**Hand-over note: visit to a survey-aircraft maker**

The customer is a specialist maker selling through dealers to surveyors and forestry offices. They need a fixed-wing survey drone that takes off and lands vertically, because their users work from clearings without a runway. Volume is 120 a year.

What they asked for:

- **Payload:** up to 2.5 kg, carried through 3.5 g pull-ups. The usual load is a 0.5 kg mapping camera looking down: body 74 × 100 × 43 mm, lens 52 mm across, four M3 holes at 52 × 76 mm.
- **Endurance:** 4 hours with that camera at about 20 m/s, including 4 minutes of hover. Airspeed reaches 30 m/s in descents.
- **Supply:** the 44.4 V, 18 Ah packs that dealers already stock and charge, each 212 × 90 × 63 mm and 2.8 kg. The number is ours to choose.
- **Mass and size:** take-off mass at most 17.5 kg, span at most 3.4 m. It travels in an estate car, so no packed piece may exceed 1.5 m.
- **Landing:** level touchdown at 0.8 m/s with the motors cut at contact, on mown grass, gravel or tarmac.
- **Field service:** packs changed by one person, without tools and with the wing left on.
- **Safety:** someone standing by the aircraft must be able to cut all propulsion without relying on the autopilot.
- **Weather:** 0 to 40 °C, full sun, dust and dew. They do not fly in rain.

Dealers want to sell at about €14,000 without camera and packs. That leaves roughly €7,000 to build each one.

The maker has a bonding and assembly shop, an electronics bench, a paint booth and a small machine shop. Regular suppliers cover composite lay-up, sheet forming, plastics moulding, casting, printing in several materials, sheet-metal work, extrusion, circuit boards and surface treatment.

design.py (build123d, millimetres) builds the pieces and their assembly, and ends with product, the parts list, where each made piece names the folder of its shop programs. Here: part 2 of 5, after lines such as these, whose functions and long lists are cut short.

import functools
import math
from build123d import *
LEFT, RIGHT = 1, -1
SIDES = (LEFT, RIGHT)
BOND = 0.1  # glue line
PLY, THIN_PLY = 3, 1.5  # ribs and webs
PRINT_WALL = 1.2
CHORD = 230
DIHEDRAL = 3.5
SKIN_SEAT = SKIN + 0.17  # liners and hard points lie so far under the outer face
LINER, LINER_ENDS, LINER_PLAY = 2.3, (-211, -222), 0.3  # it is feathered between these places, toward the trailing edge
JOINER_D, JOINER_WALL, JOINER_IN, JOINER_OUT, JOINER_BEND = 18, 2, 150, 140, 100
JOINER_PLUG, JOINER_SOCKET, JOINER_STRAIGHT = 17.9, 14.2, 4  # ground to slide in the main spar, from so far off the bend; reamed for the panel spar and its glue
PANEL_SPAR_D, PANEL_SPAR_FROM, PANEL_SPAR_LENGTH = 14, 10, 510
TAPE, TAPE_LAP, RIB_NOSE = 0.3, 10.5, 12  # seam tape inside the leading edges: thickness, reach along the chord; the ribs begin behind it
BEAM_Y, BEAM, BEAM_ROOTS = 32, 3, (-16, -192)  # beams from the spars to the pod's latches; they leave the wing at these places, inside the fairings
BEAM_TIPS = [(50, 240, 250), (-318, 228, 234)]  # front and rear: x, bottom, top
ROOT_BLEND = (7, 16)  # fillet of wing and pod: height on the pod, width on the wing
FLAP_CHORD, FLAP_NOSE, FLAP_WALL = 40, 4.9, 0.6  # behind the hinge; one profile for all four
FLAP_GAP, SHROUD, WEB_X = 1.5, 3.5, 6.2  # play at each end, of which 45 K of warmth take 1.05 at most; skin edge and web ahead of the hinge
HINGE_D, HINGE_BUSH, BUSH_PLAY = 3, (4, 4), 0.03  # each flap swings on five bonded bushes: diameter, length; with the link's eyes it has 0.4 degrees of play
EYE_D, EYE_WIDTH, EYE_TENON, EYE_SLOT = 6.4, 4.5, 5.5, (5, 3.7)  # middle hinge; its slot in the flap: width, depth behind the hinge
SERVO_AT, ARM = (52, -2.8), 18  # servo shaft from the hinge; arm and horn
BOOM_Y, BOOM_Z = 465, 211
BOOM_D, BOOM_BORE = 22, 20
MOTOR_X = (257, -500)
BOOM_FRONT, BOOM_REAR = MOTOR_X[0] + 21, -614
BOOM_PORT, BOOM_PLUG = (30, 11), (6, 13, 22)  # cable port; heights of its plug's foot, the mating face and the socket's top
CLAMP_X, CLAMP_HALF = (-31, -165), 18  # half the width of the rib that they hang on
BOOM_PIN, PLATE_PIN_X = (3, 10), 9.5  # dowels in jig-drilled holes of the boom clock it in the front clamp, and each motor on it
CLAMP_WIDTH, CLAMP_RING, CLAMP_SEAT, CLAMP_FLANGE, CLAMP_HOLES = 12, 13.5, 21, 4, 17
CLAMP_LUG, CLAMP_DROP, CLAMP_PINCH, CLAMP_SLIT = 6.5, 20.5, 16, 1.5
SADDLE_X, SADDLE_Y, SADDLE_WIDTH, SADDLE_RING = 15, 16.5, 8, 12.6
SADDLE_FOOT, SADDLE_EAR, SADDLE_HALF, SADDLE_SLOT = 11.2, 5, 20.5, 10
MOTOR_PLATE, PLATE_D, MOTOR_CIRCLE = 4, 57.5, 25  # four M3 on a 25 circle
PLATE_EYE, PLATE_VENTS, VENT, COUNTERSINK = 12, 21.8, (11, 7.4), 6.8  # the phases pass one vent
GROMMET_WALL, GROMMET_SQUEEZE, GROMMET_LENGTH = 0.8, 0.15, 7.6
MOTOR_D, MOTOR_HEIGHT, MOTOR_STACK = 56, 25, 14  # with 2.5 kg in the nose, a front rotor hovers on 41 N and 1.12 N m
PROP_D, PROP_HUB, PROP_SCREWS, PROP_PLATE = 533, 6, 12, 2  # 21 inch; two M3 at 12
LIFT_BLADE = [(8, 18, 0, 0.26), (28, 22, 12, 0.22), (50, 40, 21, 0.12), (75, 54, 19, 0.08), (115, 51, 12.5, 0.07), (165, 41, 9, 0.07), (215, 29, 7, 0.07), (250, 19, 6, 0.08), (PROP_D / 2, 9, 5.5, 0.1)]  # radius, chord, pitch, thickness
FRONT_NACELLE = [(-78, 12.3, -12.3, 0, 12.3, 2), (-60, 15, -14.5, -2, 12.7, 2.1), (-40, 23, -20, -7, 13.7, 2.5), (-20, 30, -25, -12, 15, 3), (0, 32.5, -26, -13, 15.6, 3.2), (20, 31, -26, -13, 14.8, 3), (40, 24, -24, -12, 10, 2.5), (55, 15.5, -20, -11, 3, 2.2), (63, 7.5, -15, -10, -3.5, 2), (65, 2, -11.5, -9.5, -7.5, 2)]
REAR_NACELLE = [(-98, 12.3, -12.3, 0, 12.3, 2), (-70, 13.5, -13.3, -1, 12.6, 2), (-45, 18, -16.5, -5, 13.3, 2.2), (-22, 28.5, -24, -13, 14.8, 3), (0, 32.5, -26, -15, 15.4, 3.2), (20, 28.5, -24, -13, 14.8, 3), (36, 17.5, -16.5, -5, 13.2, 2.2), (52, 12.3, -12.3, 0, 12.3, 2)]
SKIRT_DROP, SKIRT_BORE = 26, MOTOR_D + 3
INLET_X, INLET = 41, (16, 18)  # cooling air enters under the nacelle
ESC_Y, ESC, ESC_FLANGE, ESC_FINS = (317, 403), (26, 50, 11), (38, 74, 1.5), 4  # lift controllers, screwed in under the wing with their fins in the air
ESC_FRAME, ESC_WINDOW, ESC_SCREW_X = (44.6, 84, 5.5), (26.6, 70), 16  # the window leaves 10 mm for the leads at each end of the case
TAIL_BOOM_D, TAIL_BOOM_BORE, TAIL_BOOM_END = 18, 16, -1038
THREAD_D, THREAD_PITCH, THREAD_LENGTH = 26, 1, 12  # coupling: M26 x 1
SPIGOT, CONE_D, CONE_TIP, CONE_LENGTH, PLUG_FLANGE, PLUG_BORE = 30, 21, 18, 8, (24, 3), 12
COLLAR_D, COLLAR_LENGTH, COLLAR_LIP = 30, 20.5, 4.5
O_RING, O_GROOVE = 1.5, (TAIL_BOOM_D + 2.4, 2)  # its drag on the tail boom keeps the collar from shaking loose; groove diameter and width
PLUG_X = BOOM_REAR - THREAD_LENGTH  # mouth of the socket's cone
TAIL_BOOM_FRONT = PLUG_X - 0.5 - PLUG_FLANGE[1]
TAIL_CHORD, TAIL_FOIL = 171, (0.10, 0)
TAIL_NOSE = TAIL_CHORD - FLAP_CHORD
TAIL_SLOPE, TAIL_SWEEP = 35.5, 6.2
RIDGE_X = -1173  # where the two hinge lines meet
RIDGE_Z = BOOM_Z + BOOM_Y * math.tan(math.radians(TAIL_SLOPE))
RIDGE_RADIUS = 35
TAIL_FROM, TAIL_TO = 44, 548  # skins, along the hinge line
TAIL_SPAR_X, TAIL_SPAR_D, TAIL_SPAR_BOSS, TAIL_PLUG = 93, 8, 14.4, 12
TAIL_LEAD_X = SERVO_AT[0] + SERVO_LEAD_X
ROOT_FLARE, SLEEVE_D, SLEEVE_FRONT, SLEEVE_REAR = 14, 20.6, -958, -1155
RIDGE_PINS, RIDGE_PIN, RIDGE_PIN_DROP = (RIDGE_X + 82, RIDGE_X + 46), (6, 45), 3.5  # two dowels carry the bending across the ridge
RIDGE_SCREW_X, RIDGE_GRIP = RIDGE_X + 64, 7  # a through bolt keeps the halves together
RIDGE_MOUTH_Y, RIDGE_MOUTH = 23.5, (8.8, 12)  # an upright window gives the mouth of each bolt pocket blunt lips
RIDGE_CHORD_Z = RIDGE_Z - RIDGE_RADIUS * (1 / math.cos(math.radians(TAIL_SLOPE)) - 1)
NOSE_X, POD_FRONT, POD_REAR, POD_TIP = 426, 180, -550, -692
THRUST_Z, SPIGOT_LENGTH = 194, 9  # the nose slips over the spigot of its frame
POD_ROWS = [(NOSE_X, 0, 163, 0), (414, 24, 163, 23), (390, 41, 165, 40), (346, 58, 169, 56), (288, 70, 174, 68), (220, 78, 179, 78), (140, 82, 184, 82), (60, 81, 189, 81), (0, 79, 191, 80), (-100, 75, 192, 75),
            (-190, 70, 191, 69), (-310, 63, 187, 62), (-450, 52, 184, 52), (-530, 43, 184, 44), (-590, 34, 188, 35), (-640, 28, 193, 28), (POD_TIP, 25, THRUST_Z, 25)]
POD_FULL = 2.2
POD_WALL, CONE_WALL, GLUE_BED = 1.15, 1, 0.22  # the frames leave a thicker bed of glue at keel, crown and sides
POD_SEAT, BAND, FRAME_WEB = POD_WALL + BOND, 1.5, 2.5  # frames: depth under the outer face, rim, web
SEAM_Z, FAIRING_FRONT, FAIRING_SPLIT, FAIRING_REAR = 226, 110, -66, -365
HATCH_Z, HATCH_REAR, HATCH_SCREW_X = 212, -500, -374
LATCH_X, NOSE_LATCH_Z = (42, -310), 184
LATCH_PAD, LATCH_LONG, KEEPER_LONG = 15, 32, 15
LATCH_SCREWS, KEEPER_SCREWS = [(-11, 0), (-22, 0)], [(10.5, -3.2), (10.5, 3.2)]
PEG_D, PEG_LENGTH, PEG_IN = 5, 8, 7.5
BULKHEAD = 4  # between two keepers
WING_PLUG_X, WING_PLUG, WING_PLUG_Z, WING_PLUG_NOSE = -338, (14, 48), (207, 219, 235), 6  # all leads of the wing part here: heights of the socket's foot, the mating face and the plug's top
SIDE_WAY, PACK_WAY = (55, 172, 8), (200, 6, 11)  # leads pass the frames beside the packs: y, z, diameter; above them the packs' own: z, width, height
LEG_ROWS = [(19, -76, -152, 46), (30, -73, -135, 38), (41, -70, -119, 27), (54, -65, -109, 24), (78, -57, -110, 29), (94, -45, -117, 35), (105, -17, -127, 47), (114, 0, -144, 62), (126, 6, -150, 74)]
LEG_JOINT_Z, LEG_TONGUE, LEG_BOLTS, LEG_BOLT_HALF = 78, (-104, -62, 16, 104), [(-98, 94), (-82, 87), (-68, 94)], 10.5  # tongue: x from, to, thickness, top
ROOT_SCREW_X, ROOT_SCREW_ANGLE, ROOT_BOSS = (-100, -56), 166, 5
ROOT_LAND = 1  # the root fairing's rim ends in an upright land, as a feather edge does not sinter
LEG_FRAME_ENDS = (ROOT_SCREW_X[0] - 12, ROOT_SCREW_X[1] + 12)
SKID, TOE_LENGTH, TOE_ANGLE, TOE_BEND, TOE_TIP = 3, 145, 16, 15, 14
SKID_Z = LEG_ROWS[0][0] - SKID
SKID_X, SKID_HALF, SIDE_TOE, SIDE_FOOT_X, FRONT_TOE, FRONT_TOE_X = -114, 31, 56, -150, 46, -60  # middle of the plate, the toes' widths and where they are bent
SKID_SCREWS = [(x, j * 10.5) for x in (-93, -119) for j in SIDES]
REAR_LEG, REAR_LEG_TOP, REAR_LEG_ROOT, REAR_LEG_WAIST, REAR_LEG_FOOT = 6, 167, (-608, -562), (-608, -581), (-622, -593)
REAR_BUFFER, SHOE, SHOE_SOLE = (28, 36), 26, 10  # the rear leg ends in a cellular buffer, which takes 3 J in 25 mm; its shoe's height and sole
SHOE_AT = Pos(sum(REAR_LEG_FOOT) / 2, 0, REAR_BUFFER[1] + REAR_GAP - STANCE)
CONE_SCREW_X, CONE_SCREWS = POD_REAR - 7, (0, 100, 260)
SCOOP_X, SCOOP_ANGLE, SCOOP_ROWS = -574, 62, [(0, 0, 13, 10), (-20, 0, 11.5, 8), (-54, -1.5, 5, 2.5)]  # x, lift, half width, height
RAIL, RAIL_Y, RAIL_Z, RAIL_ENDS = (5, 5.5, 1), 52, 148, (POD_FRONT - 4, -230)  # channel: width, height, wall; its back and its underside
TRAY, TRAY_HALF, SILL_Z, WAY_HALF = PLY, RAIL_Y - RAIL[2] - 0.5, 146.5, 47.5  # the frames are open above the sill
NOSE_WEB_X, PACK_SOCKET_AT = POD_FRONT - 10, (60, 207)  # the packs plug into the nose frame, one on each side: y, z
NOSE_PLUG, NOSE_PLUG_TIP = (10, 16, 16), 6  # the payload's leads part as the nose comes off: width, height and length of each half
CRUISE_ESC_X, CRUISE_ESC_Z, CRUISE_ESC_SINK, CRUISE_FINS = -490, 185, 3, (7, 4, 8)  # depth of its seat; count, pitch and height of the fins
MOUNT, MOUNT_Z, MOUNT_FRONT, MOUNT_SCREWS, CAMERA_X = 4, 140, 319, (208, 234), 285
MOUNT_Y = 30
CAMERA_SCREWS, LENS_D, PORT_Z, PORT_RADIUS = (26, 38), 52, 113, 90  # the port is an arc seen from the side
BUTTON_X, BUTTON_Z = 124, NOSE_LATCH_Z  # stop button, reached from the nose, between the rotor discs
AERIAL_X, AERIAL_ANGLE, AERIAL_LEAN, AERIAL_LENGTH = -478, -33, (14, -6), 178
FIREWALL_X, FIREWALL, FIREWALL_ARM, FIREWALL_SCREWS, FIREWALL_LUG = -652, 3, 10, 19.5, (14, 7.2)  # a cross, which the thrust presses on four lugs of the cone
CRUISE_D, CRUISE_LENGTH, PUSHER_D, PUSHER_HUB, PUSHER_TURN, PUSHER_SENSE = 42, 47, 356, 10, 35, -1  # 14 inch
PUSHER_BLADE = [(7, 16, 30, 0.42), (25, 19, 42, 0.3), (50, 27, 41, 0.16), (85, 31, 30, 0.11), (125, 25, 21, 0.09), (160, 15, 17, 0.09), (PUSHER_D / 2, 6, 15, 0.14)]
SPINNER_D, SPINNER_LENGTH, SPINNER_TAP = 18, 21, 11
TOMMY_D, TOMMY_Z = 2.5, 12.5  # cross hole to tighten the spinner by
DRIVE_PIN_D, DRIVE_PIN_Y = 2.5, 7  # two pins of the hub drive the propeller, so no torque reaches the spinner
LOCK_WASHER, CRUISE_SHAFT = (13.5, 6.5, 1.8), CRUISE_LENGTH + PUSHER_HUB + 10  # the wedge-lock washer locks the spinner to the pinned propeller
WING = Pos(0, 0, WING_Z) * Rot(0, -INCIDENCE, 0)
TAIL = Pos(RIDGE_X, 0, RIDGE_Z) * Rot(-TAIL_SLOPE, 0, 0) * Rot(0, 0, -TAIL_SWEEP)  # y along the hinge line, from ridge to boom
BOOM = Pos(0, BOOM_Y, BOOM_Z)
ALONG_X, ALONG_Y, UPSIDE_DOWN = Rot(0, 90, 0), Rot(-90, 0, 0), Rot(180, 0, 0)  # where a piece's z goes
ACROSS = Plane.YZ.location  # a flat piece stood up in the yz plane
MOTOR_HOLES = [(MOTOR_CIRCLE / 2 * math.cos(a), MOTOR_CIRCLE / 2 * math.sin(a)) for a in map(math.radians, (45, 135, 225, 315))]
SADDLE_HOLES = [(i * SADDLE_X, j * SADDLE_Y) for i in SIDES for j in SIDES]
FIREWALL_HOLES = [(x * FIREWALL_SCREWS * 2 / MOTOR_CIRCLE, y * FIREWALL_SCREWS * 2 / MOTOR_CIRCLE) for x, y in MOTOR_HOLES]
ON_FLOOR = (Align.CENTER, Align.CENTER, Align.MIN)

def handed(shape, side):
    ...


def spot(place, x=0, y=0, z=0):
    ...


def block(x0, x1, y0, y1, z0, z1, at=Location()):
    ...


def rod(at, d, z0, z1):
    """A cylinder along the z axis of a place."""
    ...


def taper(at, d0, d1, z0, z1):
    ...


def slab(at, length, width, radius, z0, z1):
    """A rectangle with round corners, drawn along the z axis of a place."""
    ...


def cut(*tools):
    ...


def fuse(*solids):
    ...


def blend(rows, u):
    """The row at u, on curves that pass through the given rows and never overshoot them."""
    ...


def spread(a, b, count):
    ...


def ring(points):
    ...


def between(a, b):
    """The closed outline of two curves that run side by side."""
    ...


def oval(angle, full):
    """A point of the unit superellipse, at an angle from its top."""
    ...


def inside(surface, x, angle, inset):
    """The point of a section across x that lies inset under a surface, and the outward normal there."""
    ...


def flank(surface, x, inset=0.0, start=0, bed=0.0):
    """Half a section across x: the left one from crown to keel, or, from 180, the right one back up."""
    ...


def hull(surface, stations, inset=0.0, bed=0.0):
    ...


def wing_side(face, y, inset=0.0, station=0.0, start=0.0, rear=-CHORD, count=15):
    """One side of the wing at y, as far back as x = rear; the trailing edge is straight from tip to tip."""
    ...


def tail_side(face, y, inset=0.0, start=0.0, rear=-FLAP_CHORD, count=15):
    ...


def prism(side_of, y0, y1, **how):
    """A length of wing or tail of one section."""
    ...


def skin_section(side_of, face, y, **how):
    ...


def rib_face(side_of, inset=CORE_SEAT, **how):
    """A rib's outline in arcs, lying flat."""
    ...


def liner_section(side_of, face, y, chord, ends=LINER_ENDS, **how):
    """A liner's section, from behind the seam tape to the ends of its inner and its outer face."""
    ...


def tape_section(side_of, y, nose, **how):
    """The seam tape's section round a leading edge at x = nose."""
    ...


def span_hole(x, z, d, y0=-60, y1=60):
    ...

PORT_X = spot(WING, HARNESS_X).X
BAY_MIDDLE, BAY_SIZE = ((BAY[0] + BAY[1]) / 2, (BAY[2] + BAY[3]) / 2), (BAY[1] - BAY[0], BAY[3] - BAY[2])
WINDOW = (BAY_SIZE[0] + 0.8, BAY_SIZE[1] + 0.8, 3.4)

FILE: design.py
ROD_LENGTH, ROD_EYE, LINK_BUSH = math.hypot(*SERVO_AT), 3, 3


def make_pushrod():  # M2 rod with two link eyes
    with BuildPart() as link:
        add(rod(ALONG_X, 2, 2, ROD_LENGTH - 2))
        for x, way in ((0, 1), (ROD_LENGTH, -1)):
            fuse(span_hole(x, 0, 5.6, -ROD_EYE / 2, ROD_EYE / 2), rod(Pos(x + 6 * way, 0, 0) * ALONG_X, 2.8, -4.5, 4.5))
            cut(span_hole(x, 0, LINK_BUSH + BUSH_PLAY))
    return link.part


# ================================================================ booms, lift drives
def tube(d, bore, length):
    """Carbon tube along z from 0."""
    with BuildPart() as stock:
        Cylinder(d / 2, length, align=ON_FLOOR)
        if bore:
            Hole(bore / 2)
    return stock.part


def vent(at, length, inset=0.0):
    with BuildSketch() as outline:
        SlotOverall(VENT[0] - 2 * inset, VENT[1] - 2 * inset, 90)
    return Solid.extrude(outline.sketch.face(), (0, 0, length)).moved(at)


def make_grommet():
    with BuildPart() as grommet:
        add(vent(Location(), GROMMET_LENGTH, -GROMMET_SQUEEZE))
        cut(vent(Location(), GROMMET_LENGTH, GROMMET_WALL))
    return grommet.part


def make_boom():  # carbon tube 22 x 20, supplied cut, ported and jig-drilled
    with BuildPart() as boom:
        add(rod(ALONG_X, BOOM_D, BOOM_REAR, BOOM_FRONT))
        cut(rod(ALONG_X, BOOM_BORE, BOOM_REAR, BOOM_FRONT), slab(Pos(PORT_X, 0), *BOOM_PORT, 4.8, 0, 20), *(vent(Pos(x - fore * PLATE_VENTS, 0, -20), 20) for fore, x in zip(SIDES, MOTOR_X)))
        cut(rod(Pos(CLAMP_X[0], 0), BOOM_PIN[0] + 0.05, 0, 20), *(rod(Pos(x + fore * PLATE_PIN_X, 0), BOOM_PIN[0] + 0.05, -20, 0) for fore, x in zip(SIDES, MOTOR_X)))
    return boom.part


def make_joiner():  # along -y inside the centre spar, then up by the dihedral
    a = math.radians(DIHEDRAL)
    lead, way = JOINER_BEND * math.tan(a / 2), Vector(0, math.cos(a), math.sin(a))
    with BuildPart() as joiner:
        with BuildLine() as path:
            Line((0, -JOINER_IN, 0), (0, -lead, 0))
            TangentArc((0, -lead, 0), way * lead, tangent=(0, 1, 0))
            Line(way * lead, way * JOINER_OUT)
        with BuildSketch(Plane.XZ.offset(JOINER_IN)):
            Circle(JOINER_D / 2)
            Circle(JOINER_D / 2 - JOINER_WALL, mode=Mode.SUBTRACT)
        sweep(path=path.line)
        cut(span_hole(0, 0, JOINER_D + 2, -JOINER_IN, -JOINER_STRAIGHT) - span_hole(0, 0, JOINER_PLUG, -JOINER_IN, 0))
        cut(rod(Rot(DIHEDRAL, 0, 0) * ALONG_Y, JOINER_SOCKET, PANEL_SPAR_FROM - 1, JOINER_OUT + 1))
    return joiner.part


def clamp_outline():
    with BuildSketch() as outline:
        Circle(CLAMP_RING)
        with Locations((0, CLAMP_SEAT - CLAMP_FLANGE / 2)):
            Rectangle(2 * CLAMP_HOLES + 9, CLAMP_FLANGE)
        with Locations((0, (CLAMP_SEAT - CLAMP_DROP) / 2)):
            Rectangle(2 * CLAMP_LUG, CLAMP_SEAT + CLAMP_DROP)
        corners = outline.vertices().filter_by(lambda v: abs(abs(v.X) - CLAMP_LUG) < 0.01 and v.Y > -CLAMP_DROP + 1)
        fillet(corners, 2.2)
        fillet(outline.vertices().filter_by(lambda v: abs(v.X) > CLAMP_HOLES or v.Y < -CLAMP_DROP + 1), 1)
    return outline.sketch


def make_boom_clamp():  # z along the boom, y up
    pinch = Pos(0, -CLAMP_PINCH, CLAMP_WIDTH / 2) * ALONG_X
    with BuildPart() as clamp:
        extrude(clamp_outline(), CLAMP_WIDTH)
        cut(rod(Location(), BOOM_D, 0, CLAMP_WIDTH), *(taper(at, BOOM_D, BOOM_D + 0.8, -0.4, 0) for at in (Pos(0, 0, CLAMP_WIDTH), UPSIDE_DOWN)))
        cut(block(-CLAMP_SLIT / 2, CLAMP_SLIT / 2, -CLAMP_DROP, 0, 0, CLAMP_WIDTH), rod(pinch, 3.4, 0, CLAMP_LUG), rod(pinch, 3, -CLAMP_LUG, 0))
        cut(*(rod(Pos(j * CLAMP_HOLES, CLAMP_SEAT, CLAMP_WIDTH / 2) * ALONG_Y, 3.4, -CLAMP_FLANGE, 0) for j in SIDES))
        cut(rod(Pos(0, 0, CLAMP_WIDTH / 2) * ALONG_Y, BOOM_PIN[0], 0, CLAMP_SEAT))
    return clamp.part


def saddle_outline():
    with BuildSketch() as outline:
        Circle(SADDLE_RING)
        split(bisect_by=Plane.XZ, keep=Keep.BOTTOM)
        with Locations((0, (SADDLE_EAR - SADDLE_FOOT) / 2)):
            RectangleRounded(2 * SADDLE_HALF, SADDLE_EAR + SADDLE_FOOT, 1)
        fillet(outline.vertices().filter_by(lambda v: abs(v.Y - SADDLE_EAR) < 0.01 and abs(v.X) < SADDLE_RING), 2.2)
    return outline.sketch


def make_motor_saddle():  # bonded on the boom; z along it, y up
    with BuildPart() as saddle:
        extrude(saddle_outline(), SADDLE_WIDTH)
        cut(rod(Location(), BOOM_D + 0.1, 0, SADDLE_WIDTH), *(taper(at, BOOM_D + 0.1, BOOM_D + 0.7, -0.3, 0) for at in (Pos(0, 0, SADDLE_WIDTH), UPSIDE_DOWN)))
        cut(block(-SADDLE_SLOT / 2, SADDLE_SLOT / 2, -SADDLE_FOOT, 0, 0, SADDLE_WIDTH))
        cut(*(rod(Pos(j * SADDLE_Y, 0, SADDLE_WIDTH / 2) * ALONG_Y, 3.4, -SADDLE_FOOT, SADDLE_EAR) for j in SIDES))
    return saddle.part


def make_motor_plate():
    with BuildPart() as plate:
        with BuildSketch():
            Circle(PLATE_D / 2)
            Circle(PLATE_EYE / 2, mode=Mode.SUBTRACT)
            with PolarLocations(PLATE_VENTS, 4):
                SlotOverall(*VENT, 90, mode=Mode.SUBTRACT)
            with Locations(*SADDLE_HOLES):
                Circle(1.5, mode=Mode.SUBTRACT)
            with Locations((PLATE_PIN_X, 0)):
                Circle(BOOM_PIN[0] / 2, mode=Mode.SUBTRACT)
        extrude(amount=MOTOR_PLATE)
        with Locations(*((x, y, MOTOR_PLATE) for x, y in MOTOR_HOLES)):
            CounterSinkHole(1.7, COUNTERSINK / 2, counter_sink_angle=90)
    return plate.part


def make_nacelle(front):
    rows = FRONT_NACELLE if front else REAR_NACELLE
    first, last = rows[0][0], rows[-1][0]

    def surface(x, angle):
        half, bottom, mid, top, full = blend(rows, x)
        below = math.cos(math.radians(angle)) < 0
        y, z = oval(angle, full if below else 2)
        return Vector(x, half * y, mid + z * (mid - bottom if below else top - mid))

    stations = [first + (last - first) * math.sin(u) ** 2 for u in (0, *spread(0.18, 1.46, 19), math.pi / 2)] if front else spread(first, last, 17)
    with BuildPart() as nacelle:
        fuse(hull(surface, stations), rod(Location(), SKIRT_BORE + 2 * PRINT_WALL, -SKIRT_DROP, -13))
        cut(hull(surface, [x for x in stations if -62 < x < 60] if front else spread(-56, 37, 13), PRINT_WALL), rod(Location(), SKIRT_BORE, -40, -12))
        fuse(*(rod(Pos(x, y), 8.4, SADDLE_EAR + BOND, 15) & hull(surface, spread(-24, 24, 7), 0.5) for x, y in SADDLE_HOLES))  # seats on the saddles
        cut(rod(ALONG_X, BOOM_D + 2 * BOND, first - 1, 22 if front else last + 1), *(rod(Pos(x, y), 6.2, 0, 20) for x, y in SADDLE_HOLES))
        cut(*(rod(Pos(i * SADDLE_X, 0) * ALONG_X, 2 * SADDLE_RING + 3, -4.5, 4.5) & block(-30, 30, -20, 20, 0, 8) for i in SIDES))
        cut(*(slab(Pos(i * INLET_X, 0), *INLET, 4, -40, -12) for i in (SIDES if front else [-1])))
    return nacelle.part


def stator(base_d, base, neck, bearings):
    """Base and bearing tube of an outrunner; z = 0 is the mounting face."""
    with BuildPart() as fixed:
        fuse(rod(Location(), base_d, 0, base), rod(Location(), 17, base, neck))
        cut(rod(Location(), 9, 0, neck), rod(Location(), 13, 0, bearings[0] + 5), rod(Location(), 13, bearings[1], neck), *(rod(Pos(x, y), 3, 0, base) for x, y in MOTOR_HOLES))
        cut(*(slab(Rot(0, 0, turn) * Pos(base_d / 2 - 6, 0), 7, 10, 2.5, 0, base) for turn in (0, 180)))  # vents
    return fixed.part


def winding(d, teeth, z0, z1):
    with BuildPart() as wound:
        with BuildSketch(Plane.XY.offset(z0)):
            Circle(d / 2 - 7)
            with PolarLocations(d / 2 - 4.2, teeth):
                Rectangle(8, math.pi * (d - 16) / teeth - 0.8)
            Circle(8.5, mode=Mode.SUBTRACT)
        extrude(amount=z1 - z0)
    return wound.part


def bell(d, z0, z1, hub):
    """Rotor can with its magnets, spokes, hub and shaft."""
    with BuildPart() as can:
        add(rod(Location(), d, z0, z1))
        chamfer(can.edges().sort_by(Axis.Z)[-1], 1.5)
        cut(rod(Location(), d - 6, z0, z1 - 2.5), *(rod(Rot(0, 0, 60 * k) * Pos(d * 0.3, 0), d * 0.19, z1 - 3, z1) for k in range(6)))
        fuse(rod(Location(), 16.4, hub, z1), rod(Location(), 5.96, 1.5, hub))
    return can.part


LIFT_BEARINGS, CRUISE_BEARINGS = (2, 13.5), (2, 33)


def make_lift_rotor():
    with BuildPart() as rotor:
        fuse(bell(MOTOR_D, 6, MOTOR_HEIGHT, LIFT_BEARINGS[1] + 5.1), rod(Location(), 4, MOTOR_HEIGHT, MOTOR_HEIGHT + 4))
        cut(*(rod(Pos(0, j * PROP_SCREWS / 2), 3, MOTOR_HEIGHT - 5.6, MOTOR_HEIGHT) for j in SIDES))
    return rotor.part


def make_cruise_rotor():
    with BuildPart() as rotor:
        fuse(bell(CRUISE_D, 7, CRUISE_LENGTH - 3, CRUISE_BEARINGS[1] + 5.1), rod(Location(), 20, CRUISE_LENGTH - 3, CRUISE_LENGTH), rod(Location(), 6, CRUISE_LENGTH, CRUISE_SHAFT))
        fuse(*(rod(Rot(0, 0, PUSHER_TURN) * Pos(0, j * DRIVE_PIN_Y), DRIVE_PIN_D, CRUISE_LENGTH, CRUISE_LENGTH + 4) for j in SIDES))
    return rotor.part


def blades(rows, sense, z):
    """Two blades that push air toward +z when they turn about +z (sense 1) or against it (-1)."""
    sections = []
    for r in spread(rows[0][0], rows[-1][0], 16):
        chord, pitch, thick = blend(rows, r)
        c, s = math.cos(math.radians(pitch)), math.sin(math.radians(pitch))
        outline = [(chord * (math.cos(t) / 2 - 0.1 * min(r / 60, 1)), chord * thick / 2 * math.sin(t) * (1 + 0.3 * math.cos(t))) for t in spread(0, 2 * math.pi, 13)[:-1]]
        sections.append(ring([Vector(r, sense * (u * c - v * s), z - u * s - v * c) for u, v in outline]))
    blade = Solid.make_loft(sections)
    return blade, blade.rotate(Axis.Z, 180)


def make_lift_propeller(sense):  # z = 0 lies on the bell
    with BuildPart() as propeller:
        fuse(rod(Location(), 24, 0, PROP_HUB), *blades(LIFT_BLADE, sense, PROP_HUB / 2 + 0.5))
        cut(rod(Location(), 4.05, -1, 9), *(rod(Pos(0, j * PROP_SCREWS / 2), 3.1, -1, 9) for j in SIDES))
    return propeller.part


def make_pusher():
    with BuildPart() as propeller:
        fuse(rod(Location(), 22, 0, PUSHER_HUB), *blades(PUSHER_BLADE, PUSHER_SENSE, PUSHER_HUB / 2 + 0.3))
        cut(rod(Location(), 6.05, -1, 12), *(rod(Pos(0, j * DRIVE_PIN_Y), DRIVE_PIN_D + 0.05, -1, 5) for j in SIDES))
    return propeller.part


def make_propeller_plate():
    with BuildPart() as plate:
        with BuildSketch():
            Circle(11)
            with Locations((0, PROP_SCREWS / 2), (0, -PROP_SCREWS / 2)):
                Circle(1.7, mode=Mode.SUBTRACT)
        extrude(amount=PROP_PLATE)
    return plate.part


def controller(fins):
    """A speed controller: z = 0 on the flange of its heat sink, the case above, the fins below."""
    with BuildPart() as esc:
        fuse(slab(Location(), *ESC[:2], 2, 0, ESC[2]), slab(Location(), *ESC_FLANGE[:2], 3, -ESC_FLANGE[2], 0), *fins)
        cut(*(rod(Pos(i * ESC_SCREW_X, 0), 2.4, -ESC_FLANGE[2], 0) for i in SIDES))
    return esc.part


def make_lift_controller():
    return controller([block(-ESC[0] / 2, ESC[0] / 2, -0.5, 0.5, -ESC_FINS, 0, Pos(0, 5 * k, -ESC_FLANGE[2])) for k in range(-6, 7)])


def make_cruise_controller():
    (count, pitch, height), half = CRUISE_FINS, ESC_WINDOW[1] / 2
    return controller([block(-0.5, 0.5, -half, half, -height, 0, Pos(pitch * (k - (count - 1) / 2), 0, -ESC_FLANGE[2])) for k in range(count)])


# ================================================================ tail couplings and spinner: outlines as radius, z
def turned(outline):
    with BuildPart() as piece:
        with BuildSketch(Plane.XZ):
            Polygon(*outline, align=None)
        revolve(axis=Axis.Z)
    return piece.part


SOCKET_BORE, SOCKET_SPIGOT, PLUG_SPIGOT = 17, BOOM_BORE - 0.1, TAIL_BOOM_BORE - 0.1
COLLAR_EYE, COLLAR_THREAD, COLLAR_RELIEF = TAIL_BOOM_D + 0.5, COLLAR_LENGTH - COLLAR_LIP, 3.5


def make_coupling_socket():  # z = 0 on the boom's end, z aft
    r, s = THREAD_D / 2, SOCKET_SPIGOT / 2
    return turned([(SOCKET_BORE / 2, -SPIGOT), (s - 0.5, -SPIGOT), (s, 0.5 - SPIGOT), (s, 0), (r, 0), (r, THREAD_LENGTH - 0.8), (r - 0.8, THREAD_LENGTH),
                   (CONE_D / 2, THREAD_LENGTH), (SOCKET_BORE / 2, THREAD_LENGTH - CONE_LENGTH * (CONE_D - SOCKET_BORE) / (CONE_D - CONE_TIP))])


def make_coupling_plug():  # z = 0 at the mouth of the socket's cone, z aft
    s, back = PLUG_SPIGOT / 2, PLUG_X - TAIL_BOOM_FRONT
    return turned([(PLUG_BORE / 2, -CONE_LENGTH), (CONE_TIP / 2, -CONE_LENGTH), (CONE_D / 2, 0), (CONE_D / 2, 0.5), (PLUG_FLANGE[0] / 2, 0.5), (PLUG_FLANGE[0] / 2, back), (s, back),
                   (s, back + SPIGOT - 0.5), (s - 0.5, back + SPIGOT), (PLUG_BORE / 2, back + SPIGOT)])


def make_coupling_collar():  # z = 0 on the plug's flange, z forward
    r, eye, (front, back) = COLLAR_D / 2, COLLAR_EYE / 2, ((way * O_GROOVE[1] - COLLAR_LIP) / 2 for way in SIDES)
    return turned([(eye, 0), (eye, front), (O_GROOVE[0] / 2, front), (O_GROOVE[0] / 2, back), (eye, back), (eye, -COLLAR_LIP), (r - 1, -COLLAR_LIP), (r, 1 - COLLAR_LIP), (r, COLLAR_THREAD - 0.6), (r - 0.6, COLLAR_THREAD), (THREAD_D / 2, COLLAR_THREAD),
                   (THREAD_D / 2, COLLAR_RELIEF), (THREAD_D / 2 + 0.2, COLLAR_RELIEF), (THREAD_D / 2 + 0.2, 0)])


SPINNER_SHOULDER, SPINNER_ARC, SPINNER_TIP = 4, 34, 1.5


def make_spinner():
    with BuildPart() as spinner:
        with BuildSketch(Plane.XZ):
            with BuildLine():
                Polyline((SPINNER_TIP, SPINNER_LENGTH), (0, SPINNER_LENGTH), (0, 0), (SPINNER_D / 2, 0), (SPINNER_D / 2, SPINNER_SHOULDER))
                RadiusArc((SPINNER_D / 2, SPINNER_SHOULDER), (SPINNER_TIP, SPINNER_LENGTH), -SPINNER_ARC)
            make_face()
        revolve(axis=Axis.Z)
        cut(rod(Location(), 6, 0, SPINNER_TAP), rod(Location(), 5, SPINNER_TAP, SPINNER_TAP + 2), taper(Location(), 5, 0, SPINNER_TAP + 2, SPINNER_TAP + 3.5), span_hole(0, TOMMY_Z, TOMMY_D))
    return spinner.part


def firewall_cross(play=0.0):
    with BuildSketch() as cross:
        for turn in (45, -45):
            SlotCenterToCenter(2 * FIREWALL_SCREWS, FIREWALL_ARM + 2 * play, turn)
        Circle(11 + play)
        fillet(cross.vertices().filter_by(lambda v: math.hypot(v.X, v.Y) < 12), 2)
    return cross.sketch


def make_firewall():
    with BuildPart() as wall:
        with BuildSketch():
            add(firewall_cross())
            Circle(6.5, mode=Mode.SUBTRACT)
            with Locations(*MOTOR_HOLES):
                Circle(1.7, mode=Mode.SUBTRACT)
            with Locations(*FIREWALL_HOLES):
                Circle(1.5, mode=Mode.SUBTRACT)
        extrude(amount=FIREWALL)
    return wall.part


# ================================================================ tail
TAIL_WINDOW = (SERVO_AT[0] + BAY_MIDDLE[0], 0)
TAIL_HALF = (TAIL_TO - TAIL_FROM) / 2
TAIL_SLANT = Pos(RIDGE_X, 0, RIDGE_Z) * Rot(-TAIL_SLOPE, 0, 0)  # the panel's plane, without its sweep
SLANT_LENGTH = BOOM_Y / math.cos(math.radians(TAIL_SLOPE))
RIDGE_AXIS = lambda x, y, drop=0: Pos(x, y, RIDGE_CHORD_Z - drop)


def make_tail_skin(face):  # about the middle of its span
    with BuildPart() as skin:
        extrude(Face(skin_section(tail_side, face, -TAIL_HALF, rear=SHROUD)), 2 * TAIL_HALF, dir=(0, 1, 0))
        if face < 0:
            cut(slab(Pos(*TAIL_WINDOW), *WINDOW, -30, 0))
    return skin.part


def make_tail_liner(face):
    half = TAIL_HALF - TAIL_PLUG - LINER_PLAY
    with BuildPart() as liner:
        extrude(Face(liner_section(tail_side, face, -half, TAIL_CHORD, 2 * [WEB_X + PLY + BOND])), 2 * half, dir=(0, 1, 0))
        if face < 0:
            cut(slab(Pos(*TAIL_WINDOW), *WINDOW, -30, 0))
    return liner.part


def make_tail_rib():
    with BuildPart() as rib:
        with BuildSketch():
            add(rib_face(tail_side, start=RIB_NOSE / TAIL_CHORD, rear=WEB_X + PLY))
            with Locations((TAIL_SPAR_X, 0)):
                Circle(TAIL_SPAR_D / 2 + BOND, mode=Mode.SUBTRACT)
            with Locations((TAIL_LEAD_X, 0)):
                SlotOverall(34, 5, mode=Mode.SUBTRACT)
        extrude(amount=PLY / 2, both=True)
    return rib.part


def make_tail_tape():
    half = TAIL_HALF - TAIL_PLUG - 0.5
    with BuildPart() as tape:
        extrude(Face(tape_section(tail_side, -half, TAIL_NOSE)), 2 * half, dir=(0, 1, 0))
    return tape.part


def make_tail_web():
    with BuildPart() as web:
        with BuildSketch():
            Rectangle(2 * (TAIL_HALF - TAIL_PLUG - BOND), round(2 * tail_side(1, 0, SKIN_SEAT - 0.03, rear=WEB_X)[-1].Z, 1))
            SlotOverall(EYE_TENON + 2 * BOND, EYE_WIDTH + 2 * BOND, 90, mode=Mode.SUBTRACT)
        extrude(amount=PLY / 2, both=True)
    return web.part


def tail_section(place, inset=0.0, stretch=0.0, **how):
    """The tail's section at a place; stretch draws its nose forward."""
    drawn = lambda p: spot(place, p.X + stretch * (p.X + FLAP_CHORD) / TAIL_CHORD, 0, p.Z)
    return between(*([drawn(p) for p in tail_side(face, 0, inset, **how)] for face in (1, -1)))


def tail_fitting(places, y, way, keep=()):
    """Hollow end of a tail panel, lofted through (place, stretch), with the plug at y that enters the skins toward way. The solids of keep stand in its hollow."""
    plug = sorted((y, y + way * (TAIL_PLUG + BOND)))
    hollow = dict(inset=SKIN_SEAT + PRINT_WALL, start=0.05, rear=16)
    with BuildPart() as fitting:
        add(Solid.make_loft([tail_section(at, stretch=s) for at, s in places]))
        add(prism(tail_side, *plug, inset=SKIN_SEAT, rear=WEB_X).moved(TAIL))
        room = Solid.make_loft([tail_section(at, **hollow) for at in (TAIL * Pos(0, y + way * 20), places[0][0], places[1][0])], ruled=True)
        cut(room.cut(*keep) if keep else room)
    return fitting.part


def make_tail_root(side):
    y, sweep = TAIL_TO + BOND, math.tan(math.radians(TAIL_SWEEP))
    station = lambda back, turn: TAIL_SLANT * Pos((SLANT_LENGTH - back) * sweep, SLANT_LENGTH - back) * Rot(0, 0, -turn)
    sleeve, dome = BOOM * ALONG_X, SLEEVE_REAR + SLEEVE_D / 2
    with BuildPart() as root:
        add(tail_fitting([(TAIL * Pos(0, y), 0), (station(13, TAIL_SWEEP / 2), ROOT_FLARE / 3), (station(0, 0), ROOT_FLARE)], y, -1))
        fuse(rod(sleeve, SLEEVE_D, dome, SLEEVE_FRONT), Solid.make_sphere(SLEEVE_D / 2 - 0.01, Plane(sleeve * Pos(0, 0, dome))))
        add(span_hole(TAIL_SPAR_X, 0, TAIL_SPAR_BOSS, y - TAIL_PLUG, y + 20).moved(TAIL))
        cut(rod(sleeve, TAIL_BOOM_D + 2 * BOND, TAIL_BOOM_END, SLEEVE_FRONT), taper(sleeve, TAIL_BOOM_D, TAIL_BOOM_D + 1.4, SLEEVE_FRONT - 0.7, SLEEVE_FRONT), rod(sleeve, TAIL_BOOM_BORE, dome + 22, TAIL_BOOM_END))
        cut(*(span_hole(x, 0, d, y - 20, y + deep).moved(TAIL) for x, d, deep in ((TAIL_SPAR_X, TAIL_SPAR_D + 2 * BOND, 12), (0, HINGE_D + 2 * BOND, 10))))
        cut(block(TAIL_LEAD_X - 22, TAIL_LEAD_X + 2, y, y + 30, -4, 4, TAIL))
    return handed(root.part, side)

def make_tail_ridge(side):  # the left one holds the dowels and the nut, the right one the bolt's head
    y, sweep = TAIL_FROM - BOND, math.tan(math.radians(TAIL_SWEEP))
    pivot = Pos(RIDGE_X, 0, RIDGE_CHORD_Z - RIDGE_RADIUS)
    bent = lambda turn: pivot * Rot(-turn, 0, 0) * Pos(RIDGE_RADIUS * math.radians(turn) * sweep + 1, 0, RIDGE_RADIUS) * Rot(0, 0, -TAIL_SWEEP * turn / TAIL_SLOPE / 2)
    pins, bolt, reach = [RIDGE_AXIS(x, 0, RIDGE_PIN_DROP) * ALONG_Y for x in RIDGE_PINS], RIDGE_AXIS(RIDGE_SCREW_X, 0) * ALONG_Y, RIDGE_PIN[1] / 2
    with BuildPart() as ridge:
        add(tail_fitting([(TAIL * Pos(0, y), 0), (bent(TAIL_SLOPE * 0.75), 0), (bent(TAIL_SLOPE * 0.35), 0), (bent(0), 0)], y, 1, [rod(at, RIDGE_PIN[0] + 7, 0, reach + 2) for at in pins]))
        add(span_hole(TAIL_SPAR_X, 0, TAIL_SPAR_BOSS, y - 12, y + TAIL_PLUG).moved(TAIL))
        cut(*(span_hole(x, 0, d, y - deep, y + 20).moved(TAIL) for x, d, deep in ((TAIL_SPAR_X, TAIL_SPAR_D + 2 * BOND, 6), (0, HINGE_D + 2 * BOND, 10))))
        cut(*(rod(at, RIDGE_PIN[0] + 0.15, -1, reach + 0.3) for at in pins), *(taper(at, RIDGE_PIN[0] + 1.6, RIDGE_PIN[0], -0.1, 0.7) for at in pins), rod(bolt, 4.3, -1, RIDGE_GRIP))
        with BuildSketch(Plane(bolt * Pos(0, 0, RIDGE_GRIP))):
            RegularPolygon(3.6, 6, major_radius=False) if side == LEFT else Circle(3.8)
        extrude(amount=33, mode=Mode.SUBTRACT)
        cut(slab(RIDGE_AXIS(RIDGE_SCREW_X, RIDGE_MOUTH_Y), *RIDGE_MOUTH, 1, -8, 10))
    return handed(ridge.part, side)


# ================================================================ pod
POD_BY_ROOT = [(math.sqrt(NOSE_X - x), *rest) for x, *rest in POD_ROWS]  # even in the root of the distance, for a round nose


@functools.cache
def pod_row(x):
    return blend(POD_BY_ROOT, math.sqrt(NOSE_X - x))


def pod_surface(x, angle):
    half, middle, high = pod_row(x)
    y, z = oval(angle, POD_FULL)
    return Vector(x, half * y, middle + high * z)


def pod_stations(x0, x1):
    a, b = math.sqrt(NOSE_X - x0), math.sqrt(NOSE_X - x1)
    return [NOSE_X - u * u for u in spread(a, b, max(3, round((a - b) / 0.7) + 1))]


def pod_body(x0, x1, inset=0.0, bed=0.0):
    return hull(pod_surface, pod_stations(x0, x1), inset, bed)


def pod_band(x0, x1, outer=POD_SEAT, wall=BAND, keep=()):
    """A ring that follows the pod. What lies in the solids of keep is left standing inside it."""
    room = pod_body(x0 - 1, x1 + 1, outer + wall)
    for solid in keep:
        room -= solid
    return pod_body(x0, x1, outer, GLUE_BED if outer else 0) - room


def wall_across(x0, x1, z0=50, z1=300):
    return block(x0, x1, -100, 100, z0, z1)


def side_ways(x):
    (y, z, d), (high, width, height) = SIDE_WAY, PACK_WAY
    return both_sides(rod(Pos(x, y, z) * ALONG_X, d, -3, 3), slab(Pos(x, y, high) * ACROSS, width, height, 2.5, -3, 3))


def pod_angle(x, z):
    """The angle from the crown at which the left side is at height z."""
    low, high = 0, 180
    while high - low > 1e-4:
        low, high = ((low + high) / 2, high) if pod_surface(x, (low + high) / 2).Z > z else (low, (low + high) / 2)
    return low


def on_pod(x, angle, lift=0.0, along=(1, 0, 0)):
    """A place on the pod's outer face, with z outward and x toward along."""
    point, normal = inside(pod_surface, x, angle, 0)
    return Plane(point + normal * lift, Vector(along) - normal * normal.dot(Vector(along)), normal).location


def wing_latch(x):
    tangent = on_pod(x, pod_angle(x, SEAM_Z - 6), 0.8, (0, 0, 1))
    return tangent * Pos((SEAM_Z - tangent.position.Z) / Plane(tangent).x_dir.Z, 0)


WING_LATCHES = [wing_latch(x) for x in LATCH_X]
NOSE_LATCH = on_pod(POD_FRONT, pod_angle(POD_FRONT, NOSE_LATCH_Z), 1.6)
NOTCHES = [(at.position.X, round(spot(at, -LATCH_LONG).Z)) for at in WING_LATCHES]  # middle and bottom of the pads that stand through the shell
PEGS = [Pos(at.position.X, at.position.Y - PEG_IN, SEAM_Z) for at in WING_LATCHES]
ROOT_SEATS = [Pos(pod_surface(x, ROOT_SCREW_ANGLE)) for x in ROOT_SCREW_X]
CONE_SEATS = [on_pod(CONE_SCREW_X, angle, 0.4) for angle in CONE_SCREWS]
HATCH_SEAT = on_pod(HATCH_SCREW_X, 0, 0.3)
BUTTON = Pos(BUTTON_X, pod_surface(BUTTON_X, 90).Y + 0.8, BUTTON_Z) * ALONG_Y
AERIAL = Pos(pod_surface(AERIAL_X, AERIAL_ANGLE)) * Rot(*AERIAL_LEAN, 0) * Pos(0, 0, 2.5)
BUTTON_PAD, BUTTON_WALL, NOTCH_RADIUS, NOTCH_PLAY = 21, 7.5, 3.2, 0.4
CRUISE_ESC = on_pod(CRUISE_ESC_X, pod_angle(CRUISE_ESC_X, CRUISE_ESC_Z), -CRUISE_ESC_SINK, (0, 0, 1)) * UPSIDE_DOWN  # x up, y aft, z into the pod
CRUISE_OPENING = (ESC_FLANGE[1] + 2, ESC_FLANGE[0] + 1.4, NOTCH_RADIUS)  # in the left shell, seen from the side
PACK_SOCKETS = [Pos(NOSE_WEB_X, s * PACK_SOCKET_AT[0], PACK_SOCKET_AT[1]) * ALONG_X for s in SIDES]
NOSE_SOCKET = Pos(NOSE_WEB_X, -SIDE_WAY[0], SIDE_WAY[1]) * ACROSS
MOUNT_HOLES = [(x, j * MOUNT_Y) for x in MOUNT_SCREWS for j in SIDES]


def latch_pad(at, x0, x1, z0, z1, deep):
    """Flat seat for a latch or its keeper: drawn along y, so that the shell closes over it."""
    return slab(Pos((x0 + x1) / 2, 0, (z0 + z1) / 2) * ALONG_Y, x1 - x0, z1 - z0, 3, 20, 100) & block(-60, 60, -30, 30, -deep, 0, at)


def pilots(at, holes):
    return [rod(at * Pos(x, y), 1.7, -7.5, 1) for x, y in holes]


def both_sides(*solids):
    return [handed(solid, side) for side in SIDES for solid in solids]


def pod_half_section(x):
    outer, inner = flank(pod_surface, x), flank(pod_surface, x, POD_WALL)
    return Wire([outer, Edge.make_line(outer @ 1, inner @ 1), inner, Edge.make_line(inner @ 0, outer @ 0)])


def nose_half(x0, x1, inset=0.0):
    return Solid.make_loft([Wire([side, Edge.make_line(side @ 1, side @ 0)]) for x in pod_stations(x0, x1) for side in [flank(pod_surface, x, inset)]])


def nose_trim():
    """What is routed out of a nose half, seen from the side: the keeper's notch and the camera port."""
    with BuildSketch() as trim:
        with Locations((POD_FRONT, NOSE_LATCH_Z)):
            RectangleRounded(2 * (KEEPER_LONG + 1 + NOTCH_PLAY), LATCH_PAD + 2 * NOTCH_PLAY, NOTCH_RADIUS)
        with Locations((CAMERA_X, PORT_Z - PORT_RADIUS)):
            Circle(PORT_RADIUS)
    return trim.sketch


def pod_trim():
    """What is routed out of a shell half, seen from the side: wing bay, hatch, latch notches."""
    wide, corners = LATCH_PAD / 2 + NOTCH_PLAY, [(FAIRING_FRONT, 300), (FAIRING_FRONT, SEAM_Z)]
    for x, bottom in NOTCHES:
        corners += [(x + wide, SEAM_Z), (x + wide, bottom - NOTCH_PLAY), (x - wide, bottom - NOTCH_PLAY), (x - wide, SEAM_Z)]
    corners += [(FAIRING_REAR, SEAM_Z), (FAIRING_REAR, HATCH_Z), (HATCH_REAR, HATCH_Z), (HATCH_REAR, 300)]
    with BuildSketch() as trim:
        Polygon(*corners[::-1], align=None)
        fillet(trim.vertices().filter_by(lambda v: v.Y < SEAM_Z - 1 or v.X == FAIRING_FRONT and v.Y == SEAM_Z), NOTCH_RADIUS)
        with Locations((POD_FRONT, NOSE_LATCH_Z)):
            RectangleRounded(2 * (LATCH_LONG + NOTCH_PLAY), 2 * wide, NOTCH_RADIUS)
    return trim.sketch


def make_pod_shell(side):
    with BuildPart() as shell:
        add(Solid.make_loft([pod_half_section(x) for x in pod_stations(POD_REAR, POD_FRONT)]))
        extrude(Plane.XZ.offset(1) * pod_trim(), 100, dir=(0, 1, 0), mode=Mode.SUBTRACT)
        cut(*(rod(seat, 4.5, -5, 5) for seat in ROOT_SEATS))
        if side == LEFT:
            cut(rod(BUTTON, BUTTON_PAD + 1, -10, 5), slab(Pos(CRUISE_ESC_X, 0, CRUISE_ESC_Z) * ALONG_Y, *CRUISE_OPENING, 0, 100))
    return handed(shell.part, side)


def make_nose_shell(side):
    rear = POD_FRONT + 3 * BOND
    with BuildPart() as shell:
        add(nose_half(rear, NOSE_X - 0.1))
        cut(nose_half(rear - 1, NOSE_X - 1.45, POD_WALL))
        extrude(Plane.XZ.offset(1) * nose_trim(), 100, dir=(0, 1, 0), mode=Mode.SUBTRACT)
    return handed(shell.part, side)


def nose_plug_room(z0, z1, play=0.0):
    return slab(NOSE_SOCKET, NOSE_PLUG[0] + 2 * play, NOSE_PLUG[1] + 2 * play, 2 + play, z0, z1)


def make_nose_ring():  # joins the halves of the nose, and carries the payload on a cradle
    x0, x1, front = POD_FRONT + SPIGOT_LENGTH + 0.5, POD_FRONT + 22, MOUNT_SCREWS[1] + 4
    webs = [wall_across(x, x + 2, 50, MOUNT_Z) for x in (x1 - 2, front - 2)]
    cradle = [*webs, *both_sides(block(x1 - 2, front, MOUNT_Y - 1, MOUNT_Y + 1, 50, MOUNT_Z)), *(rod(Pos(x, y, MOUNT_Z), 8.4, -11, 0) for x, y in MOUNT_HOLES)]
    lug = block(x0, x1, -100, 6.6 - SIDE_WAY[0], SIDE_WAY[1] - 9.6, SIDE_WAY[1] + 9.6)
    with BuildPart() as band:
        add(pod_band(x0, front, keep=[*cradle, lug]))
        cut(wall_across(x1, front + 1, MOUNT_Z), nose_plug_room(0, 50, BOND), *(rod(Pos(x, y, MOUNT_Z), 4, -8, 1) for x, y in MOUNT_HOLES), slab(Pos(x1, 0, 123) * ACROSS, 44, 20, 8, -5, 50))
        fuse(*both_sides(latch_pad(NOSE_LATCH, POD_FRONT + BOND, POD_FRONT + KEEPER_LONG + 1, NOSE_LATCH_Z - LATCH_PAD / 2, NOSE_LATCH_Z + LATCH_PAD / 2, 8.5)))
        cut(*both_sides(*pilots(NOSE_LATCH, KEEPER_SCREWS)))
    return band.part


def make_pod_tape(x0, x1, angle):  # inside a seam of pod or nose
    def section(x):
        half = math.degrees(min(12.5 / pod_row(x)[2], 0.4))
        return between(*([inside(pod_surface, x, a, POD_SEAT + 0.08 + t)[0] for a in spread(angle - half, angle + half, 5)] for t in (0, TAPE)))

    with BuildPart() as tape:
        add(Solid.make_loft([section(x) for x in pod_stations(x0, x1)]))
    return tape.part


def above(x0, x1, z):
    """Room for a cover in the routed opening of the pod."""
    return slab(Pos((x0 + x1) / 2, 0, z + 50) * ALONG_Y, x1 - x0, 100, NOTCH_RADIUS + 0.2, -100, 100)


def root_blend():
    """The fillet of wing and pod on the left side, from under the nose over the top to the trailing edge, where it fades."""
    def profile(inset):
        ends = [(-1, -16 * math.sin(u) ** 2) for u in spread(1.4, 0, 8)] + [(1, (2 - CHORD) * math.sin(u) ** 2) for u in spread(0, 1.45, 23)[1:]]
        return [spot(WING, p.X, 0, p.Z) for face, x in ends for p in wing_side(face, 0, inset, rear=x, count=2)[-1:]]

    def on_side(p, out):
        return Vector(p.X, pod_surface(p.X, pod_angle(p.X, p.Z)).Y + out, p.Z)

    sections = []
    for k, (p, above_it) in enumerate(zip(profile(0), profile(-1))):
        normal, size = above_it - p, (1 - 0.65 * math.exp(-(k / 4.5) ** 2)) * (1 - 0.55 * (p.X / CHORD) ** 4)
        corner, top = on_side(p, 0), on_side(p + normal * size * ROOT_BLEND[0] * math.tanh((pod_surface(p.X, 0).Z - p.Z + 1) / 10), -0.8)
        edge = corner + Vector(0, size * ROOT_BLEND[1], 0)
        back = Vector(p.X, min(corner.Y, top.Y) - 2, p.Z) - normal
        sections.append(Wire([Edge.make_bezier(top, corner + normal * 1.3, edge + normal * PRINT_WALL), *Wire.make_polygon([edge + normal * PRINT_WALL, edge - normal, back, top], close=False).edges()]))
    return Solid.make_loft(sections)


def plug_room(z0, z1, play=0.0):
    return slab(Pos(WING_PLUG_X, 0), WING_PLUG[0] + 2 * play, WING_PLUG[1] + 2 * play, 2, z0, z1)


def make_wing_fairing(front):  # the pod's top, bonded round the centre wing; the bulkhead between its keepers lies on the pod beams
    k = 0 if front else 1
    latch, x, (_, bottom, top) = WING_LATCHES[k], NOTCHES[k][0], BEAM_TIPS[k]
    x0, x1 = (FAIRING_SPLIT + BOND, FAIRING_FRONT - 0.3) if front else (FAIRING_REAR + 0.2, FAIRING_SPLIT - BOND)
    floor, way = SEAM_Z + 0.3, WING_PLUG[1] / 2 - 1.5
    with BuildPart() as fairing:
        ribs = (-12, FAIRING_SPLIT + 2) if front else (FAIRING_SPLIT - 4, -190)  # glue ribs round the wing
        walls = [*(wall_across(r, r + 2) for r in ribs), wall_across(x - BULKHEAD / 2, x + BULKHEAD / 2), *([] if front else [plug_room(SEAM_Z, 300, 2)])]
        if not front:  # sills under the wing, where the ribs are thicker too
            walls += [wall_across(-270, x1 + 2, SEAM_Z, 236) - pod_body(-280, x1 + 4, 4), *(wall_across(r - 3, r + 1, SEAM_Z, 237) for r in ribs)]
        fuse(pod_body(x0, x1), *both_sides(root_blend() & wall_across(x0, x1)))
        cut(pod_body(x0 - 1, x1 + 1, PRINT_WALL).cut(*walls))
        add(above(x0 - 9, x1, floor) if front else above(x0 - 9, x1 + 9, floor), mode=Mode.INTERSECT)
        fuse(*both_sides(latch_pad(latch, x - LATCH_PAD / 2, x + LATCH_PAD / 2, SEAM_Z - 5, spot(latch, KEEPER_LONG).Z, 12) & block(x - 20, x + 20, 0, 100, SEAM_Z, 300)))
        fuse(*both_sides(rod(PEGS[k], PEG_D, 1.5 - PEG_LENGTH, 1), taper(PEGS[k], PEG_D - 2, PEG_D, -PEG_LENGTH, 1.5 - PEG_LENGTH)))
        cut(prism(wing_side, -100, 100, inset=-1.5 * BOND, rear=-CHORD - 0.4).moved(WING), *both_sides(*pilots(latch, KEEPER_SCREWS)))
        cut(*both_sides(block(x - 10, x + 10, BEAM_Y - BEAM / 2 - 0.25, BEAM_Y + BEAM / 2 + 0.25, bottom - 0.4, top + BOND)))  # windows for the beams
        if front:
            cut(block(x0, 0, -4, 4, SEAM_Z, 233), *both_sides(block(ribs[0] - 1, ribs[0] + 3, BEAM_Y - BEAM, BEAM_Y + BEAM, 236, 258)))  # ways for the sensor lead and the beams
        else:  # ways for beams and harness, seat of the plug
            cut(block(-200, -180, -BEAM_Y - 3, BEAM_Y + 3, SEAM_Z, 240), rod(Pos(ribs[0], 0, SEAM_Z + 3.5) * ALONG_X, 3.5, -4, 3), *both_sides(block(-180, x1, BEAM_Y - BEAM, BEAM_Y + BEAM, 233.5, 240)))
            cut(block(WING_PLUG_X, x + 5, -way, way, SEAM_Z, WING_PLUG_Z[2] - 1), plug_room(SEAM_Z, WING_PLUG_Z[2], BOND))
    return fairing.part


def make_hatch():
    x0, x1 = HATCH_REAR + 0.3, FAIRING_REAR - 1
    with BuildPart() as hatch:
        add(pod_band(x0, x1, 0, PRINT_WALL))
        add(above(x0, x1, HATCH_Z + 0.3), mode=Mode.INTERSECT)
        deck = on_pod(HATCH_REAR, 0)  # tongue under the deck
        fuse(block(1, 9, -6, 6, -3.4, -0.7, deck), block(-6, 2, -6, 6, -3.4, -POD_SEAT - 0.4, deck))
        fuse(rod(AERIAL, 13, -7, 0), rod(HATCH_SEAT, 9, -1.72, 0))
        cut(rod(AERIAL, 6.5, -10, 1), rod(HATCH_SEAT, 3.4, -5, 1))  # SMA bulkhead hole
    return hatch.part


def make_tail_cone():
    front, axis = POD_REAR - 2 * BOND, Pos(0, 0, THRUST_Z) * ALONG_X
    x0, x1 = REAR_LEG_ROOT
    scoop = on_pod(SCOOP_X, SCOOP_ANGLE, -1.5)
    hood = lambda inset, lead: Solid.make_loft([Wire([Edge.make_ellipse(w - inset, h - inset, Plane(scoop * Pos(x, 0, z) * ACROSS))]) for x, z, w, h in [(lead, *SCOOP_ROWS[0][1:]), *SCOOP_ROWS[1:]]])
    with BuildPart() as cone:
        fuse(pod_body(POD_TIP, front), *both_sides(hood(0, 0)), *(rod(seat, 8, -1, 0) for seat in CONE_SEATS))
        seat, (width, thick) = FIREWALL_X + FIREWALL, FIREWALL_LUG  # a ring with four lugs, which seat and centre the firewall; the air passes between them
        bore = rod(axis, 2 * FIREWALL_SCREWS + FIREWALL_ARM + 1.6, POD_TIP, front) - [block(FIREWALL_SCREWS - 3.8, 40, -width / 2, width / 2, POD_TIP, front, axis * Rot(0, 0, 45 + 90 * k)) for k in range(4)]
        ledge = wall_across(FIREWALL_X + BOND, seat + thick) - bore
        socket = block(x0 - 3, x1 + 2, -REAR_LEG / 2 - 2.5, REAR_LEG / 2 + 2.5, 100, REAR_LEG_TOP + 2)
        webs = [wall_across(x, x + 2, 100, REAR_LEG_TOP + 2) for x in (x0 - 3, x1 - 5)]  # they take the leg's side load
        cut(pod_body(POD_TIP - 1, front + 1, CONE_WALL) - ledge - socket - webs, *both_sides(hood(PRINT_WALL, 0.5)))
        cut(block(x0 - BOND, x1 + BOND, -REAR_LEG / 2 - BOND, REAR_LEG / 2 + BOND, 100, REAR_LEG_TOP), *(rod(seat, 3.2, -4, 1) for seat in CONE_SEATS))
        cut(Solid.extrude(firewall_cross(0.15).face(), (0, 0, -FIREWALL - 1)).moved(axis * Pos(0, 0, seat)), *(rod(axis * Pos(x, y), 3.4, seat, seat + thick) for x, y in FIREWALL_HOLES))
    return cone.part


def strut(z0, z1):
    """A length of the main leg's streamlined body."""
    def section(z):
        front, rear, thick = blend(LEG_ROWS, z)
        at = lambda t: Vector((front + rear) / 2 + (front - rear) / 2 * math.cos(t), thick / 2 * math.sin(t) * (1 + 0.15 * math.cos(t)), z)
        return Wire([Edge.make_spline([at(t) for t in spread(a, a + math.pi, 7)], [(at(t + 0.005) - at(t - 0.005)) * (100 * math.pi / 6) for t in (a, a + math.pi)], parameters=list(range(7)), scale=False) for a in (0, math.pi)])

    return Solid.make_loft([section(z) for z in spread(z0, z1, 8)])


def leg_tongue(play=0.0):
    x0, x1, thick, top = LEG_TONGUE
    return slab(Pos((x0 + x1) / 2, 0), x1 - x0 + 2 * play, thick + 2 * play, 6 + play, LEG_JOINT_Z - play, top + 3 * play)


def make_leg_root():
    with BuildPart() as root:
        add(strut(LEG_JOINT_Z, LEG_ROWS[-1][0]))
        cut(pod_body(-200, 40, -BOND - ROOT_LAND))
        fuse(*(Solid.extrude(face, (0, 0, 3 * ROOT_LAND)) for face in root.faces().filter_by(lambda face: face.normal_at().Z > 0.5)))
        cut(strut(96, LEG_ROWS[-1][0]).moved(Pos(0, 0, 4)) - wall_across(LEG_FRAME_ENDS[0] + 3, LEG_FRAME_ENDS[1] - 3))  # hollow before and behind its screws
        cut(pod_body(-200, 40, -BOND), leg_tongue(BOND))
        cut(*both_sides(*(rod(seat, 5, -9, 2) for seat in ROOT_SEATS)), *(span_hole(x, z, 3.3) for x, z in LEG_BOLTS))
        cut(*(span_hole(x, z, 6.2, -30, -LEG_BOLT_HALF) for x, z in LEG_BOLTS))
        with BuildSketch(*(Plane(Pos(x, LEG_BOLT_HALF, z) * ALONG_Y) for x, z in LEG_BOLTS)):  # pockets for the nuts
            RegularPolygon(2.85, 6, major_radius=False)
        extrude(amount=24, mode=Mode.SUBTRACT)
    return root.part


def make_main_leg():  # one toe at full stroke bends it with 45 N m: 18 MPa at the waist, 25 in the tongue
    with BuildPart() as leg:
        fuse(strut(LEG_ROWS[0][0], LEG_JOINT_Z), leg_tongue())
        cut(*(span_hole(x, z, 3.3) for x, z in LEG_BOLTS), *(rod(Pos(x, y, LEG_ROWS[0][0]), 5, 0, 10) for x, y in SKID_SCREWS))
    return leg.part


# each toe: where its bend begins, with x outward; its width there; how far its foot stands aside
TOES = [(Pos(FRONT_TOE_X, 0), FRONT_TOE, 0), *((Pos(SKID_X, s * SKID_HALF) * Rot(0, 0, 90 * s), SIDE_TOE, s * (SKID_X - SIDE_FOOT_X)) for s in SIDES)]
BENT = Pos(0, 0, -TOE_BEND) * Rot(0, TOE_ANGLE, 0) * Pos(0, 0, TOE_BEND)  # from the beginning of a toe's bend to its end
FEET = [Pos(0, 0, SKID_Z) * at * BENT * Pos(TOE_LENGTH, aside) for at, _, aside in TOES]


def skid_plate():
    rear, front = SKID_X - SIDE_TOE / 2, SKID_X + SIDE_TOE / 2
    side = [(FRONT_TOE_X, FRONT_TOE / 2), (front, FRONT_TOE / 2), (front, SKID_HALF), (rear, SKID_HALF)]
    with BuildSketch() as plate:
        Polygon(*side, *((x, -y) for x, y in side[::-1]), align=None)
        fillet(plate.vertices().filter_by(lambda v: v.X == front and abs(v.Y) < SKID_HALF), 6)
        with Locations(*SKID_SCREWS):
            Circle(2.25, mode=Mode.SUBTRACT)
    return plate.sketch


def toe_outline(width, aside):
    """A toe from the end of its bend on; it tapers as the moment falls."""
    root, tip = 6, TOE_LENGTH + TOE_TIP / 2
    with BuildSketch() as toe:
        Polygon((0, -width / 2), (root, -width / 2), (tip, aside - TOE_TIP / 2), (tip, aside + TOE_TIP / 2), (root, width / 2), (0, width / 2), align=None)
        fillet(toe.vertices().filter_by(lambda v: v.X == tip), 5)
        fillet(toe.vertices().filter_by(lambda v: math.isclose(v.X, root)), 20)
        with Locations((TOE_LENGTH, aside)):
            Circle(2.25, mode=Mode.SUBTRACT)
    return toe.sketch


def make_skid():
    with BuildPart() as skid:
        extrude(skid_plate(), SKID)
        for at, width, aside in TOES:
            root = Face(Wire.make_rect(width, SKID, Plane(at * Pos(0, 0, SKID / 2) * ACROSS)))
            revolve(root, Axis(spot(at, z=-TOE_BEND), Plane(at).y_dir), TOE_ANGLE)
            extrude(at * BENT * toe_outline(width, aside), SKID)
    return skid.part


def make_rear_leg():  # drawn lying flat
    (x0, x1), (w0, w1), (f0, f1) = REAR_LEG_ROOT, REAR_LEG_WAIST, REAR_LEG_FOOT
    end, ankle = (spot(SHOE_AT, z=z).Z for z in (SHOE_SOLE + BOND, SHOE + 2))
    with BuildPart() as leg:
        with BuildSketch():
            with BuildLine():
                Polyline((x1, 146), (x1, REAR_LEG_TOP), (x0, REAR_LEG_TOP), (x0, 146))
                ThreePointArc((x0, 146), (w0 - 1, 100), (f0, ankle))
                Polyline((f0, ankle), (f0, end), (f1, end), (f1, ankle), (w1, 90))
                ThreePointArc((w1, 90), (w1 + 7.5, 119), (x1, 146))
            make_face()
        extrude(amount=REAR_LEG / 2, both=True)
    return leg.part


def make_rear_shoe():  # z = 0 on the buffer
    length = REAR_LEG_FOOT[1] - REAR_LEG_FOOT[0] + 2 * BOND
    with BuildPart() as shoe:
        fuse(rod(Location(), REAR_BUFFER[0], 0, 2), taper(Location(), REAR_BUFFER[0], REAR_LEG + 4, 2, SHOE_SOLE + 2), slab(Location(), length + 4, REAR_LEG + 4, 2, 0, SHOE))
        cut(block(-length / 2, length / 2, -REAR_LEG / 2 - BOND, REAR_LEG / 2 + BOND, SHOE_SOLE, SHOE), rod(Location(), 5, 0, SHOE_SOLE))
    return shoe.part


# ---------------------------------------------------------------- frames, trays
def battery_way(x):
    """What each frame leaves open for the packs, and the seats of the rails."""
    width, height, _ = RAIL
    seat = block(x - 40, x + 40, RAIL_Y - width - BOND, RAIL_Y + BOND, RAIL_Z - BOND, RAIL_Z + height + BOND)
    return slab(Pos(x, 0, SILL_Z + 44) * ACROSS, 2 * WAY_HALF, 88, 1, -40, 40), *both_sides(seat)
